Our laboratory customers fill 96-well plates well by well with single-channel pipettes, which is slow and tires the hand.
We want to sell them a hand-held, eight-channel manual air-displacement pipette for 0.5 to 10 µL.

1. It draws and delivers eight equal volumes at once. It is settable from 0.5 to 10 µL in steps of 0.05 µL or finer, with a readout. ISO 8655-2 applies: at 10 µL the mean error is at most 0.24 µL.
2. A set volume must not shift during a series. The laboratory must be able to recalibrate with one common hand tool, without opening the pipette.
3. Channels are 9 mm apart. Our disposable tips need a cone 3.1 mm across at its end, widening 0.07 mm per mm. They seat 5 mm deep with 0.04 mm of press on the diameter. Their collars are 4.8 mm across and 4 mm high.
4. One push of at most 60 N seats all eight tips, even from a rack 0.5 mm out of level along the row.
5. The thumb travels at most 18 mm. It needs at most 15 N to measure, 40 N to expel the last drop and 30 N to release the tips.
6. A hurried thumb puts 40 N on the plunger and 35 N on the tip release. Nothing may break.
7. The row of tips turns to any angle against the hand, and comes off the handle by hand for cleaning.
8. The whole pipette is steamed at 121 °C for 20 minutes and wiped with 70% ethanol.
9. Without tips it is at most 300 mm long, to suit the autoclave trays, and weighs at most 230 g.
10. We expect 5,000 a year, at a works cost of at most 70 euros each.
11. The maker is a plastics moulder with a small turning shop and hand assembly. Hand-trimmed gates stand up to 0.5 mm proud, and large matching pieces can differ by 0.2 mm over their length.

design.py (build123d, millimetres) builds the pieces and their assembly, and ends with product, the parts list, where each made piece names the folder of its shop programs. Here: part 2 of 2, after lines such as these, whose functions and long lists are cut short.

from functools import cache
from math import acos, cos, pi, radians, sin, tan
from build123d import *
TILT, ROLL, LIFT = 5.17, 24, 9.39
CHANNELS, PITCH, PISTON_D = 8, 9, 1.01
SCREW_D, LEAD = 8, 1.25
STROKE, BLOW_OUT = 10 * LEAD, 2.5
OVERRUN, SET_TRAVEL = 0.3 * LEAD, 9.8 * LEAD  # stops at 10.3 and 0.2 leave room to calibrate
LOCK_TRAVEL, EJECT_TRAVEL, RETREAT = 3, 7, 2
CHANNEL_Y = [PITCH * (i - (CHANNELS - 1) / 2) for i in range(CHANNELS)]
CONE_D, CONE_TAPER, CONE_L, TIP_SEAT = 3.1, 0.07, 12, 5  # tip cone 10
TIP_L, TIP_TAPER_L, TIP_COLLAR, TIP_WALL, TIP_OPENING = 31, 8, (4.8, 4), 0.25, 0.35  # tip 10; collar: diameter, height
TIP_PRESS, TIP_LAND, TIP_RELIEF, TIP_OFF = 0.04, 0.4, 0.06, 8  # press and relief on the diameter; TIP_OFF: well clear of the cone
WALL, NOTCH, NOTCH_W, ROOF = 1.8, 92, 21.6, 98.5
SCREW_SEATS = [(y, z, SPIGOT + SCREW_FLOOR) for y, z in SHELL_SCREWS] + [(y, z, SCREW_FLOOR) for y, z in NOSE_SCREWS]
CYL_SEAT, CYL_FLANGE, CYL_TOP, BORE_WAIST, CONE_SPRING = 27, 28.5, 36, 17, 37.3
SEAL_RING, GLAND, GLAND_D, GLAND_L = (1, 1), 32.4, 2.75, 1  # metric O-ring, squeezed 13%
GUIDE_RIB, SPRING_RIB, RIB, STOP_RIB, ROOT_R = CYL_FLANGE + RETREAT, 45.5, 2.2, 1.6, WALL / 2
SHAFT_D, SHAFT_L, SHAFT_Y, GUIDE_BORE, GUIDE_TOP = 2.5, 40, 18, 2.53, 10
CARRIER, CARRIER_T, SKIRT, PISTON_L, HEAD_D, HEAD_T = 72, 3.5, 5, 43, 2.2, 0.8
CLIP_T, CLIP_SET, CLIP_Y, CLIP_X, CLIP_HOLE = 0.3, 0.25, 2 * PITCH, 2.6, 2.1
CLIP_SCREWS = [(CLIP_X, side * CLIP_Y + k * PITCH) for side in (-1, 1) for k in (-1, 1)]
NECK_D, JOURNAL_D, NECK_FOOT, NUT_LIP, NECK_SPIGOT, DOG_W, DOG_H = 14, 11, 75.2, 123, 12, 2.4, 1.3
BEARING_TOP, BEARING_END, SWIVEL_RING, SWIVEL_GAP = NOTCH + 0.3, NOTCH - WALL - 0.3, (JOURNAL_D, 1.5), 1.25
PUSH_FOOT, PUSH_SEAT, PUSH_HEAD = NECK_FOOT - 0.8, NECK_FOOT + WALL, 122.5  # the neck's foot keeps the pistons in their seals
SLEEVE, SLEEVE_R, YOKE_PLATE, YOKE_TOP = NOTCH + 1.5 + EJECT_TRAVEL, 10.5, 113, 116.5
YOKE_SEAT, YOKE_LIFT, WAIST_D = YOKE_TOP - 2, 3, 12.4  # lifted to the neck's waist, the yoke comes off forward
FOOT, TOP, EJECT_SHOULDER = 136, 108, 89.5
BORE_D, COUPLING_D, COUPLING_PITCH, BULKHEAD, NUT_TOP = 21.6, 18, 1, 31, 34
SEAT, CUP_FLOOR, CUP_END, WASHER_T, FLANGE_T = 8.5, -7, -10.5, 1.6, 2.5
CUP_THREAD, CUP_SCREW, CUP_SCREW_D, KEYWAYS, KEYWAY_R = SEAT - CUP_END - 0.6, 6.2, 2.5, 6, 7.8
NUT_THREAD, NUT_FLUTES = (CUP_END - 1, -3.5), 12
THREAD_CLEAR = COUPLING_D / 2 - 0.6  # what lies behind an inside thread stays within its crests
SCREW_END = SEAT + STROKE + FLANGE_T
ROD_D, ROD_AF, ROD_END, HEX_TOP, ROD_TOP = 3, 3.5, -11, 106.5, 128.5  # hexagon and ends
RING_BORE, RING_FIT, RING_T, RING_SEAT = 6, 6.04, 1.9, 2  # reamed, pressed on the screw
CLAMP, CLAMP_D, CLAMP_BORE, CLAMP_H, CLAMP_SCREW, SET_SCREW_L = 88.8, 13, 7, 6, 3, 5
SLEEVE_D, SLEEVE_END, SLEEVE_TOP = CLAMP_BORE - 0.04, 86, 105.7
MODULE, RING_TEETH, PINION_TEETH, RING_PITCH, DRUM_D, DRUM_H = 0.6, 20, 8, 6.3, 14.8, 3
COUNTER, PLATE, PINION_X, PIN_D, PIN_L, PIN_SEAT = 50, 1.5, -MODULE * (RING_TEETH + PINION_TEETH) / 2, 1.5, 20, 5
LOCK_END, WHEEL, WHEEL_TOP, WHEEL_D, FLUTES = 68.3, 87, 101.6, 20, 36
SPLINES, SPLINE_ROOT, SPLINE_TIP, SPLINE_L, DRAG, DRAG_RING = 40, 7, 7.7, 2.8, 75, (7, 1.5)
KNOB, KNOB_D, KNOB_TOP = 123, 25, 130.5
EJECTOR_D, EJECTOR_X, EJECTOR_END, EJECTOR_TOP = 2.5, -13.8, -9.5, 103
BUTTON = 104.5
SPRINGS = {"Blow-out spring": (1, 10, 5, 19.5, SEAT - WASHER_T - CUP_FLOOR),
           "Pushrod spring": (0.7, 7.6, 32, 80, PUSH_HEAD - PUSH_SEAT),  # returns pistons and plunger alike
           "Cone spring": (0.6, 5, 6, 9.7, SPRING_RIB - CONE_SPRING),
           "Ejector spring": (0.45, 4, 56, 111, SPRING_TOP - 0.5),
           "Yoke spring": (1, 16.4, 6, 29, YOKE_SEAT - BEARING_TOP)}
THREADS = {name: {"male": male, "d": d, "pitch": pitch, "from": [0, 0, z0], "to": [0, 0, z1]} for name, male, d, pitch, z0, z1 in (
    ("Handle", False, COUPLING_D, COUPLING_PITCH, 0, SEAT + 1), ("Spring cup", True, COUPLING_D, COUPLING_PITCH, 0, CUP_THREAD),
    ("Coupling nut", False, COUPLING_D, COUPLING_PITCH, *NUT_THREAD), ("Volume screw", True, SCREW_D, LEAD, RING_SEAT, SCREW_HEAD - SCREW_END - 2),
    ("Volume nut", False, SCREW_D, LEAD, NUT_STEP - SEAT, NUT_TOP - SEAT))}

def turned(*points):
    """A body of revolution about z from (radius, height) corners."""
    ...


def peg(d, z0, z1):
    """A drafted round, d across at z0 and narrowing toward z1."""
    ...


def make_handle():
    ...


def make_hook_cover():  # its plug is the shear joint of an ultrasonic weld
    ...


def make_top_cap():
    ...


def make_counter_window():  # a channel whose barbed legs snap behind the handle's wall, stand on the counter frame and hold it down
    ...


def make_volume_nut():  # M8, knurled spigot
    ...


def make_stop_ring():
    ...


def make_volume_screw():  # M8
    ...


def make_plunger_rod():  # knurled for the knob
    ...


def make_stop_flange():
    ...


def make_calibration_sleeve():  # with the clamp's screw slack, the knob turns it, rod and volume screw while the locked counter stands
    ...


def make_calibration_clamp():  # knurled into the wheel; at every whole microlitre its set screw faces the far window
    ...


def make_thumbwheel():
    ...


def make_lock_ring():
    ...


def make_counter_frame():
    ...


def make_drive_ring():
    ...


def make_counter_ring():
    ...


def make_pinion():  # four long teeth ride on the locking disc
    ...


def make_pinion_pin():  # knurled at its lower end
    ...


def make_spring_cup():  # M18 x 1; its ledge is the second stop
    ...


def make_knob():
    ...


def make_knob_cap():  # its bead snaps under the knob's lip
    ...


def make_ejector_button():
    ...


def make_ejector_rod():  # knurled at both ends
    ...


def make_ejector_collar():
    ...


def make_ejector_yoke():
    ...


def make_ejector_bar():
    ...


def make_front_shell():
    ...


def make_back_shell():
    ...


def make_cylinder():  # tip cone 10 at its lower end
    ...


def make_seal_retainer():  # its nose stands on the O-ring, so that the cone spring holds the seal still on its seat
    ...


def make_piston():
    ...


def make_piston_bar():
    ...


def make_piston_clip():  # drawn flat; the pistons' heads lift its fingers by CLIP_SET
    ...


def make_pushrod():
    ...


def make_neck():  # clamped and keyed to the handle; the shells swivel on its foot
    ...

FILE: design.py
@cache
def make_coupling_nut():  # M18 x 1; it stays clear of the handle and clamps the neck's flange on the spring cup
    lip, r, (low, high) = NUT_LIP - FOOT, COUPLING_D / 2, NUT_THREAD
    with BuildPart() as nut:
        add(turned((NECK_D / 2 + 0.15, lip - 2), (9.8, lip - 2), (10.6, lip - 0.5), (10.8, -0.3), (r + 0.25, -0.3), (r + 0.2, high), (r, high), (r, low),
                   (THREAD_CLEAR, low), (THREAD_CLEAR - 0.05, lip), (NECK_D / 2 + 0.15, lip)))
        with PolarLocations(11.9, NUT_FLUTES):  # finger flutes, bare while the ejector is held down
            add(peg(3.8, lip - 2, -7.5), mode=Mode.SUBTRACT)
    return nut.part


# ---- Springs and bought parts ----

def make_spring(name):
    wire, outer, _, _, length = SPRINGS[name]
    return turned((outer / 2 - wire, 0), (outer / 2, 0), (outer / 2, length), (outer / 2 - wire, length))


def make_o_ring(bore, cord):
    return Torus((bore + cord) / 2, cord / 2)


def make_piston_seal():  # as it sits, pressed alike into piston and gland
    cord = SEAL_RING[1]
    return make_o_ring((PISTON_D + GLAND_D) / 2 - cord, cord)


def make_pin(d, length):
    r, c = d / 2, d / 10
    return turned((0, 0), (r - c, 0), (r, c), (r, length - c), (r - c, length), (0, length))


def make_screw(length):
    with BuildPart() as screw:
        add(turned((0, -length), (0.2, -length), (0.9, 1.44 - length), (0.9, 0), (1.7, 0), (1.7, 0.8), (1.2, 1.49), (0, 1.49)))
        with Locations((0, 0, 1.49)), PolarLocations(0, 2, angular_range=180):
            Box(1.8, 0.4, 1.4, mode=Mode.SUBTRACT)
    return screw.part


def make_set_screw(d, length=SET_SCREW_L):
    r = d / 2
    with BuildPart() as screw:
        add(turned((0, -length), (0.76 * r, -length), (r, 0.24 * r - length), (r, 0), (0, 0)))
        with BuildSketch():
            RegularPolygon(r / 2, 6, major_radius=False)
        extrude(amount=-2, mode=Mode.SUBTRACT)
    return screw.part


def make_stop_washer():
    return turned((3.2, 0), (6, 0), (6, WASHER_T), (3.2, WASHER_T))


def make_tip():  # tip 10, from its collar's top face; its sealing land wedges on the cone's end, and the eased bore above steadies it
    def bore(depth, more=0.0):
        return (CONE_D + CONE_TAPER * (TIP_SEAT - depth) - TIP_PRESS + more) / 2, -depth
    (collar, shoulder), land, r = TIP_COLLAR, TIP_SEAT - TIP_LAND, TIP_OPENING / 2
    return turned((r, -TIP_L), (r + TIP_WALL, -TIP_L), bore(TIP_TAPER_L, 2 * TIP_WALL), bore(shoulder, 2 * TIP_WALL), (collar / 2, -shoulder), (collar / 2, 0),
                  bore(0, TIP_RELIEF), bore(land - 0.2, TIP_RELIEF), bore(land), bore(TIP_TAPER_L))


MANIFOLD = Pos(0, 0, LIFT) * Rot(0, 90 - TILT, 0)
HANDLE = MANIFOLD * Pos(0, 0, FOOT) * Rot(0, 0, -ROLL)

if __name__ == "__main__":
    def m(z=0, y=0, x=0):
        return MANIFOLD * Pos(x, y, z)

    def h(z=0, x=0, y=0):
        return HANDLE * Pos(x, y, z)

    seal, cone_spring, shaft = make_piston_seal(), make_spring("Cone spring"), make_pin(SHAFT_D, SHAFT_L)
    screw, tip = make_screw(6.5), make_tip()
    assembly = Compound(children=[
        h() * make_handle(),  # Handle
        h() * make_hook_cover(),  # Hook cover
        h(TOP) * make_top_cap(),  # Top cap
        h(COUNTER) * make_counter_window(),  # Counter window
        h(SEAT) * make_volume_nut(),  # Volume nut
        h(SCREW_END) * make_volume_screw(),  # Volume screw
        h(SCREW_END + RING_SEAT - RING_T) * make_stop_ring(),  # Stop ring
        h(ROD_END) * make_plunger_rod(),  # Plunger rod
        h(SEAT + STROKE) * make_stop_flange(),  # Stop flange
        h(SLEEVE_END) * make_calibration_sleeve(),  # Calibration sleeve
        h(CLAMP) * make_calibration_clamp(),  # Calibration clamp
        h(CLAMP + CLAMP_H / 2, 0, SLEEVE_D / 2 + SET_SCREW_L) * Rot(-90, 0, 0) * make_set_screw(CLAMP_SCREW),  # Calibration screw
        h(WHEEL) * make_thumbwheel(),  # Thumbwheel
        h(DRAG) * make_o_ring(*DRAG_RING),  # Wheel O-ring
        h(LOCK_END) * make_lock_ring(),  # Lock ring
        h(NUT_TOP) * make_counter_frame(),  # Counter frame
        h(COUNTER - PIN_SEAT, PINION_X) * make_pinion_pin(),  # Pinion pin
        h(COUNTER) * make_drive_ring(),  # Drive ring
        *[h(COUNTER + k * RING_PITCH) * make_counter_ring() for k in (1, 2)],  # Counter ring
        *[h(COUNTER + DRUM_H + 0.1 + k * RING_PITCH, PINION_X) * make_pinion() for k in (0, 1)],  # Pinion
        h(SEAT - WASHER_T) * make_stop_washer(),  # Stop washer
        h(CUP_FLOOR) * make_spring("Blow-out spring"),  # Blow-out spring
        h(CUP_END) * make_spring_cup(),  # Spring cup
        h(CUP_SCREW, KEYWAY_R + SET_SCREW_L) * Rot(0, 90, 0) * make_set_screw(CUP_SCREW_D),  # Cup screw
        h(KNOB) * make_knob(),  # Knob
        h(KNOB_TOP) * make_knob_cap(),  # Knob cap
        h(BUTTON) * make_ejector_button(),  # Ejector button
        h(EJECTOR_END, EJECTOR_X) * make_ejector_rod(),  # Ejector rod
        h(0.5, EJECTOR_X) * make_spring("Ejector spring"),  # Ejector spring
        h() * make_ejector_collar(),  # Ejector collar
        h() * make_coupling_nut(),  # Coupling nut
        h(-FOOT) * make_neck(),  # Neck
        m(BEARING_END - SWIVEL_GAP / 2) * make_o_ring(*SWIVEL_RING),  # Swivel O-ring
        m() * make_front_shell(),  # Front shell
        m() * Rot(0, 0, 180) * make_back_shell(),  # Back shell
        *[m(z, y, -seat) * Rot(0, -90, 0) * screw for y, z, seat in SCREW_SEATS],  # Shell screw
        *[m(SPRING_RIB, y) * shaft for y in (-SHAFT_Y, SHAFT_Y)],  # Guide shaft
        m(PUSH_FOOT) * make_pushrod(),  # Pushrod
        m(PUSH_SEAT) * make_spring("Pushrod spring"),  # Pushrod spring
        m(CARRIER) * make_piston_bar(),  # Piston bar
        m(PUSH_FOOT - 3) * Rot(180, 0, 0) * make_screw(9.5),  # Pushrod screw
        *[m(CARRIER, y) * make_piston_clip() for y in (-CLIP_Y, CLIP_Y)],  # Piston clip
        *[m(CARRIER + CLIP_T, y, x) * screw for x, y in CLIP_SCREWS],  # Clip screw
        *[m(CARRIER - HEAD_T + CLIP_SET, y) * make_piston() for y in CHANNEL_Y],  # Piston
        *[m(0, y) * make_cylinder() for y in CHANNEL_Y],  # Cylinder
        *[m(GLAND + GLAND_L / 2, y) * seal for y in CHANNEL_Y],  # Piston seal
        *[m(CYL_TOP, y) * make_seal_retainer() for y in CHANNEL_Y],  # Seal retainer
        *[m(CONE_SPRING, y) * cone_spring for y in CHANNEL_Y],  # Cone spring
        m(BEARING_TOP) * make_spring("Yoke spring"),  # Yoke spring
        m() * make_ejector_yoke(),  # Ejector yoke
        m() * make_ejector_bar(),  # Ejector bar
        *[m(TIP_SEAT, y) * tip for y in CHANNEL_Y],  # Tip
    ])

    WHITE, GREY, BLACK, RED, STEEL = "#f6f6f4 plastic", "#e2e3df plastic", "#222226 plastic", "#c8161c plastic", "stainless steel"
    pieces = {}
    for names, material, finish in (
            (["Handle", "Hook cover", "Knob"], "PP", WHITE), (["Knob cap", "Ejector button"], "PP", RED),
            (["Top cap", "Counter frame", "Ejector collar", "Ejector bar"], "PP", BLACK), (["Front shell", "Back shell"], "PP-GF30", GREY),
            (["Counter window"], "PMP", "clear"), (["Thumbwheel", "Lock ring", "Pinion"], "PVDF", BLACK),
            (["Cylinder", "Seal retainer", "Drive ring", "Counter ring"], "PVDF", WHITE),
            (["Spring cup", "Coupling nut", "Neck", "Pushrod"], "PEI", BLACK), (["Piston bar", "Ejector yoke"], "PPS-GF40", BLACK),
            (["Volume nut"], "aluminium 6061-T6", "dark grey anodised aluminium"),
            (["Volume screw", "Stop ring", "Plunger rod", "Stop flange", "Calibration sleeve", "Calibration clamp", "Ejector rod", "Pinion pin"], "stainless steel 303", STEEL),
            (["Piston", *SPRINGS], "stainless steel 304", STEEL),
            (["Piston clip"], "stainless spring steel 301", STEEL)):
        for name in names:
            pieces[name] = {"folder": name.lower().replace(" ", "_").replace("-", "_"), "material": material, "finish": finish}
    for name, size in (("Shell screw", "TAPPING 1.8x6.5"), ("Pushrod screw", "TAPPING 1.8x9.5"), ("Clip screw", "TAPPING 1.8x6.5"),
                       ("Calibration screw", "ISO4026 M3x5"), ("Cup screw", "ISO4026 M2.5x5"), ("Guide shaft", "ISO2338 2.5x40"), ("Stop washer", "ISO7089 M6")):
        pieces[name] = {"bought": size, "material": "stainless steel 304", "finish": STEEL}
    for name, (bore, cord), rubber in (("Piston seal", SEAL_RING, "rubber FKM"), ("Wheel O-ring", DRAG_RING, "silicone"), ("Swivel O-ring", SWIVEL_RING, "rubber FKM")):
        pieces[name] = {"bought": f"ORING {bore}x{cord}", "material": rubber}  # all run in PFPE grease
    for name, thread in THREADS.items():
        pieces[name]["threads"] = [thread]
    pieces["Piston clip"]["flexible"] = True
    pieces["Tip"] = {"bought": "pipette tip 10", "material": "PP medical", "finish": "clear", "grams": 0.1, "prop": True}  # the user's disposable

    def point(place):
        return list(place.position)

    def copies(name, count):
        return [f"{name}-{k + 1}" for k in range(count)]

    def joint(name, kind, on, span, place=h(), **more):
        return {"name": name, "type": kind, "on": on, "moves": name, "at": point(place), "axis": UP, **({"range": span} if span else {}), **more}

    def spring(copy, lower, upper, place):
        return {"copy": copy, "from": [lower, point(place)], "to": [upper, point(place * Pos(0, 0, SPRINGS[copy.rpartition("-")[0]][4]))]}

    def put(names, way, travel):
        return {"put": [names] if isinstance(names, str) else names, "from": way, "travel": travel}

    UP, BACK, HOOK = list(MANIFOLD.z_axis.direction), list(MANIFOLD.x_axis.direction), list(HANDLE.x_axis.direction)
    DOWN, FRONT = [-v for v in UP], [-v for v in BACK]
    TURNS, PLUNGE = SET_TRAVEL / LEAD * 360, STROKE + BLOW_OUT
    CONES, SCREWS = range(1, CHANNELS + 1), copies("Shell screw", len(SCREW_SEATS))
    TIP_FITS = [[f"Tip-{k}", f"Cylinder-{k}"] for k in CONES]
    TIP_GRIP = point(m(TIP_SEAT - TIP_COLLAR[1] / 2, CHANNEL_Y[0], -TIP_COLLAR[0] / 2))
    product = {
        "name": "8-channel pipette, 0.5 to 10 microlitres", "yearly": 5000, "pieces": pieces, "stands": False,
        "bodies": {
            "handle": ["Handle-1"],
            "lock": ["Lock ring-1"],
            "wheel": ["Thumbwheel-1", "Calibration clamp-1", "Calibration screw-1", "Calibration sleeve-1", "Wheel O-ring-1", "Drive ring-1"],
            "screw": ["Volume screw-1", "Stop ring-1"],
            "plunger": ["Plunger rod-1", "Stop flange-1", "Knob-1", "Knob cap-1"],
            "blow-out": ["Stop washer-1"],
            "first carry": ["Pinion-1"], "units": ["Counter ring-1"], "second carry": ["Pinion-2"], "tens": ["Counter ring-2"],
            "ejector": ["Ejector button-1", "Ejector rod-1", "Ejector collar-1"],
            "manifold": ["Back shell-1", "Front shell-1", "Yoke spring-1", *SCREWS, *copies("Guide shaft", 2), *copies("Cone spring", CHANNELS)],
            "pistons": ["Piston bar-1", "Pushrod-1", "Pushrod screw-1", *copies("Piston clip", 2), *copies("Clip screw", 4), *copies("Piston", CHANNELS)],
            "yoke": ["Ejector yoke-1", "Ejector bar-1"],
            **{f"cone {k}": [f"Cylinder-{k}", f"Piston seal-{k}", f"Seal retainer-{k}"] for k in CONES},
            **{f"tip {k}": [f"Tip-{k}"] for k in CONES}},
        "joins": [
            ["Hook cover-1", "Handle-1", "weld"], ["Top cap-1", "Handle-1", "snap"], ["Counter window-1", "Handle-1", "snap"],
            ["Volume nut-1", "Handle-1", "press"], ["Pinion pin-1", "Counter frame-1", "press"], ["Stop ring-1", "Volume screw-1", "press"],
            ["Stop flange-1", "Plunger rod-1", "press"], ["Knob-1", "Plunger rod-1", "press"], ["Knob cap-1", "Knob-1", "snap"],
            ["Ejector rod-1", "Ejector button-1", "press"], ["Ejector rod-1", "Ejector collar-1", "press"],
            ["Ejector bar-1", "Ejector yoke-1", "snap"], ["Calibration clamp-1", "Thumbwheel-1", "press"]],
        "joints": [
            joint("lock", "slide", "handle", [-LOCK_TRAVEL, 0], h(DRAG), holds_by=["Wheel O-ring-1", "Lock ring-1"]),  # engages at every 0.025 microlitres
            joint("wheel", "hinge", "handle", [-TURNS, OVERRUN / LEAD * 360], h(WHEEL), after={"lock": -LOCK_TRAVEL}, holds_by=["Wheel O-ring-1", "Lock ring-1"]),
            joint("screw", "slide", "wheel", [-SET_TRAVEL, OVERRUN], h(NUT_TOP)),
            joint("plunger", "slide", "screw", [-PLUNGE, 0], h(SLEEVE_END)),  # as set to 10.0; it shortens as the screw is turned down
            joint("blow-out", "slide", "handle", [-BLOW_OUT, 0], h(SEAT)),
            joint("first carry", "hinge", "handle", None, h(COUNTER, PINION_X)), joint("units", "hinge", "handle", None, h(COUNTER)),
            joint("second carry", "hinge", "handle", None, h(COUNTER, PINION_X)), joint("tens", "hinge", "handle", None, h(COUNTER)),
            joint("ejector", "slide", "handle", [-EJECT_TRAVEL, 0], h(0, EJECTOR_X)),
            joint("manifold", "hinge", "handle", None, m(NOTCH), holds_by=["Swivel O-ring-1", "Back shell-1"]),
            joint("pistons", "slide", "manifold", [-PLUNGE, OVERRUN], m(CARRIER)),
            joint("yoke", "slide", "manifold", [-EJECT_TRAVEL, 0], m(YOKE_TOP)),
            *[joint(f"cone {k}", "slide", "manifold", [0, RETREAT], m(GUIDE_RIB, y)) for k, y in zip(CONES, CHANNEL_Y)],
            *[joint(f"tip {k}", "slide", f"cone {k}", [-TIP_OFF, 0], m(0, y), loose=True, holds_by=fit) for k, y, fit in zip(CONES, CHANNEL_Y, TIP_FITS)]],
        "couples": [
            {"follows": "screw", "drive": "wheel", "ratio": LEAD / 360, "between": ["Volume screw-1", "Volume nut-1"]},
            {"follows": "tens", "drive": "second carry", "ratio": -PINION_TEETH / RING_TEETH, "between": ["Counter ring-2", "Pinion-2"]}],
        "followers": [
            {"joint": "first carry", "between": ["Pinion-1", "Drive ring-1"], "pushed": True},
            {"joint": "units", "between": ["Counter ring-1", "Pinion-1"], "pushed": True},  # a gear mesh, 8 to 20
            {"joint": "second carry", "between": ["Pinion-2", "Counter ring-1"], "pushed": True},
            {"joint": "blow-out", "between": ["Stop washer-1", "Stop flange-1"], "toward": 1},
            {"joint": "pistons", "between": ["Pushrod-1", "Plunger rod-1"], "toward": 1},
            {"joint": "yoke", "between": ["Ejector yoke-1", "Ejector collar-1"], "toward": 1},
            *[{"joint": f"tip {k}", "between": [f"Tip-{k}", "Ejector bar-1"], "toward": 1} for k in CONES]],
        "stops": [
            {"joint": "lock", "at": 0, "between": ["Lock ring-1", "Thumbwheel-1"]},
            {"joint": "lock", "at": -LOCK_TRAVEL, "between": ["Lock ring-1", "Counter frame-1"]},
            {"joint": "screw", "at": OVERRUN, "between": ["Stop ring-1", "Volume nut-1"]},
            {"joint": "screw", "at": -SET_TRAVEL, "between": ["Volume screw-1", "Volume nut-1"]},
            {"joint": "plunger", "at": 0, "between": ["Stop flange-1", "Volume screw-1"]},
            {"joint": "plunger", "at": -PLUNGE, "between": ["Stop flange-1", "Stop washer-1"]},
            {"joint": "blow-out", "at": 0, "between": ["Stop washer-1", "Volume nut-1"]},
            {"joint": "blow-out", "at": -BLOW_OUT, "between": ["Stop washer-1", "Spring cup-1"]},
            {"joint": "ejector", "at": 0, "between": ["Ejector collar-1", "Handle-1"]},
            {"joint": "ejector", "at": -EJECT_TRAVEL, "between": ["Ejector button-1", "Handle-1"]},
            *[{"joint": f"cone {k}", "at": at, "between": [f"Cylinder-{k}", "Back shell-1"]} for k in CONES for at in (0, RETREAT)]],
        "springs": [
            spring("Pushrod spring-1", "handle", "pistons", m(PUSH_SEAT)), spring("Blow-out spring-1", "handle", "blow-out", h(CUP_FLOOR)),
            spring("Ejector spring-1", "handle", "ejector", h(0.5, EJECTOR_X)), spring("Yoke spring-1", "manifold", "yoke", m(BEARING_TOP)),
            *[spring(f"Cone spring-{k}", f"cone {k}", "manifold", m(CONE_SPRING, y)) for k, y in zip(CONES, CHANNEL_Y)]],
        "order": [
            *[{"group": f"channel {k}", "steps": [{"put": [f"Cylinder-{k}"]}, put(f"Piston seal-{k}", UP, 6), put(f"Seal retainer-{k}", UP, 6)]} for k in CONES],
            {"group": "bar", "steps": [
                {"put": ["Piston bar-1"]}, put(copies("Piston", CHANNELS), UP, 50), put(copies("Piston clip", 2), UP, 15), put(copies("Clip screw", 4), UP, 15)]},
            {"group": "drive", "steps": [
                {"put": ["Neck-1"]}, put("Coupling nut-1", DOWN, 65), put("Yoke spring-1", DOWN, 42), put("Swivel O-ring-1", DOWN, 18),
                put("Pushrod spring-1", UP, 65), put("Pushrod-1", UP, 65), put("@bar", DOWN, 12), put("Pushrod screw-1", DOWN, 55),
                put(copies("Guide shaft", 2), DOWN, 60), put(copies("Cone spring", CHANNELS), DOWN, 20), *[put(f"@channel {k}", DOWN, 12) for k in CONES]]},
            {"group": "manifold", "steps": [
                {"put": ["Back shell-1"]}, put("@drive", FRONT, 25), put("Front shell-1", FRONT, 25), put(SCREWS, FRONT, 20),
                {"put": ["Ejector yoke-1"], "path": [[YOKE_LIFT * v for v in UP], [25 * v for v in FRONT]]}, put("Ejector bar-1", DOWN, 28)]},
            {"group": "wheel", "steps": [
                {"put": ["Thumbwheel-1"]}, put("Calibration clamp-1", UP, 15), put("Calibration sleeve-1", UP, 20),
                put("Calibration screw-1", list(HANDLE.y_axis.direction), 10), put("Wheel O-ring-1", DOWN, 30), put("Lock ring-1", DOWN, 42)]},
            {"group": "counter", "steps": [  # built and timed on the bench
                {"put": ["Counter frame-1"]}, *[put(name, UP, 25) for name in ("Pinion pin-1", "Drive ring-1", "Pinion-1", "Counter ring-1", "Pinion-2", "Counter ring-2", "@wheel")]]},
            {"group": "rod", "steps": [{"put": ["Plunger rod-1"]}, put("Stop flange-1", DOWN, 40)]},
            {"group": "nut", "steps": [{"put": ["Volume nut-1"]}, put("Volume screw-1", UP, 14), put("Stop ring-1", DOWN, 20)]},
            {"put": ["Handle-1"]}, put("Hook cover-1", UP, 10), put("@nut", DOWN, 55), put("@counter", UP, 78),
            put("Ejector collar-1", DOWN, 12), put("Ejector spring-1", UP, 110), put("Ejector rod-1", UP, 120), put("Ejector button-1", UP, 25),
            put("Top cap-1", UP, 12), put("Counter window-1", HOOK, 10), put("@rod", DOWN, 136),
            *[put(name, DOWN, 30) for name in ("Stop washer-1", "Blow-out spring-1", "Spring cup-1")], put("Cup screw-1", HOOK, 10),
            put("Knob-1", UP, 10), put("Knob cap-1", UP, 5), put("@manifold", DOWN, 25), put(copies("Tip", CHANNELS), DOWN, TIP_OFF)],
        "show": [
            {"move": {"lock": -LOCK_TRAVEL}, "seconds": 0.4}, {"move": {"wheel": -720}, "seconds": 1.2}, {"move": {"wheel": 0}, "seconds": 1},
            {"move": {"lock": 0}, "seconds": 0.3},
            {"move": {"plunger": -STROKE}, "seconds": 0.7}, {"move": {"plunger": 0}, "seconds": 0.7},
            {"move": {"plunger": -PLUNGE}, "seconds": 0.8}, {"move": {"plunger": 0}, "seconds": 0.5},
            {"move": {"ejector": -EJECT_TRAVEL}, "seconds": 0.9}],
        "spec": {
            "mates": [["Cylinder-1", "tip cone 10"], ["Cylinder-1", "pitch 9"]],
            "wetted": ["Cylinder-1", "Piston-1", "Piston seal-1"],  # only the tips touch the sample, these meet its vapour
            "meets": ["water", "ethanol", "autoclave"], "range_c": [4, 121],
            "work": [{"drive": "plunger", "by": "finger", "out": "pistons", "travel": PLUNGE, "newtons": 2.9},
                     {"drive": "ejector", "by": "finger", "out": "yoke", "travel": EJECT_TRAVEL, "newtons": 16}],
            "loads": [{"joint": "plunger", "newtons": 40}, {"joint": "ejector", "newtons": 35}, {"on": "Cylinder-1", "newtons": 6, "way": UP, "at": point(m(0, CHANNEL_Y[0]))}],
            "acts": [
                {"act": "swivel the manifold", "joint": "manifold", "from": 0, "to": 90, "grip": "Front shell-1", "at": point(m(70, -25, -10.4)), "hold": "Handle-1",
                 "by": [["Swivel O-ring-1", "Back shell-1"], ["Swivel O-ring-1", "Front shell-1"], ["Neck-1", "Back shell-1"]], "curve": [[0, 0], [2, 4.5], [6, 3.5], [90, 3.5]], "source": "worked"},
                {"act": "unlock the volume", "joint": "lock", "from": 0, "to": -LOCK_TRAVEL, "grip": "Lock ring-1", "at": point(h(80, 0, -WHEEL_D / 2)), "hold": "Handle-1",
                 "by": [["Wheel O-ring-1", "Lock ring-1"]], "curve": [[0, 2.2], [-1.1, 6], [-2.3, 2], [-LOCK_TRAVEL, 2]], "source": "worked"},
                {"act": "volume dial", "joint": "wheel", "from": 0, "to": -TURNS, "grip": "Knob-1", "at": point(h(KNOB_TOP - 1, 0, -KNOB_D / 2)), "hold": "Handle-1",
                 "by": [["Wheel O-ring-1", "Lock ring-1"], "Pushrod spring-1"], "curve": [[0, 0], [-5, 29], [-20, 23], [-TURNS, 27]], "source": "worked"},
                {"act": "lock the volume", "joint": "lock", "from": -LOCK_TRAVEL, "to": 0, "grip": "Lock ring-1", "at": point(h(80, 0, -WHEEL_D / 2)), "hold": "Handle-1",
                 "by": [["Wheel O-ring-1", "Lock ring-1"]], "curve": [[-LOCK_TRAVEL, 2.2], [-1.9, 6], [-0.7, 2], [0, 2]], "source": "worked"},
                {"act": "tip on", "joint": "tip 1", "from": -TIP_OFF, "to": 0, "grip": "Tip-1", "at": TIP_GRIP, "hold": "Handle-1",
                 "by": TIP_FITS[:1], "curve": [[-TIP_OFF, 0], [-TIP_LAND, 0], [0, 5.5]], "source": "worked"},
                {"act": "cone retreats under its tip", "joint": "cone 1", "from": 0, "to": RETREAT / 2, "grip": "Tip-1", "at": TIP_GRIP, "hold": "Handle-1",
                 "by": ["Cone spring-1", ["Piston seal-1", "Piston-1"]], "curve": [[0, 3.7], [RETREAT / 2, 6]], "source": "worked"},
                {"act": "plunger first stop", "joint": "plunger", "from": 0, "to": -STROKE, "grip": "Knob cap-1", "at": point(h(KNOB_TOP + 1.6)), "hold": "Handle-1",
                 "by": ["Pushrod spring-1", ["Piston seal-1", "Piston-1"]], "curve": [[0, 9.8], [-STROKE, 12.3]], "source": "worked"},
                {"act": "plunger blow-out", "joint": "plunger", "from": -STROKE, "to": -PLUNGE, "grip": "Knob cap-1", "at": point(h(KNOB_TOP + 1.6)), "hold": "Handle-1",
                 "by": ["Pushrod spring-1", "Blow-out spring-1", ["Piston seal-1", "Piston-1"]],
                 "curve": [[-STROKE, 12.3], [-STROKE - 0.1, 26], [-PLUNGE, 32.2]], "source": "worked"},
                {"act": "tip eject", "joint": "ejector", "from": 0, "to": -EJECT_TRAVEL, "grip": "Ejector button-1", "at": point(h(BUTTON + 7, -16)), "hold": "Handle-1",
                 "by": ["Ejector spring-1", "Yoke spring-1", *TIP_FITS],
                 "curve": [[0, 5], [-1.2, 5.6], [-1.25, 13.5], [-1.45, 10], [-1.5, 17], [-1.7, 10], [-1.75, 17.5], [-1.95, 10.5], [-2, 17.5],
                           [-2.4, 6.2], [-EJECT_TRAVEL, 9]], "source": "worked"}]}}
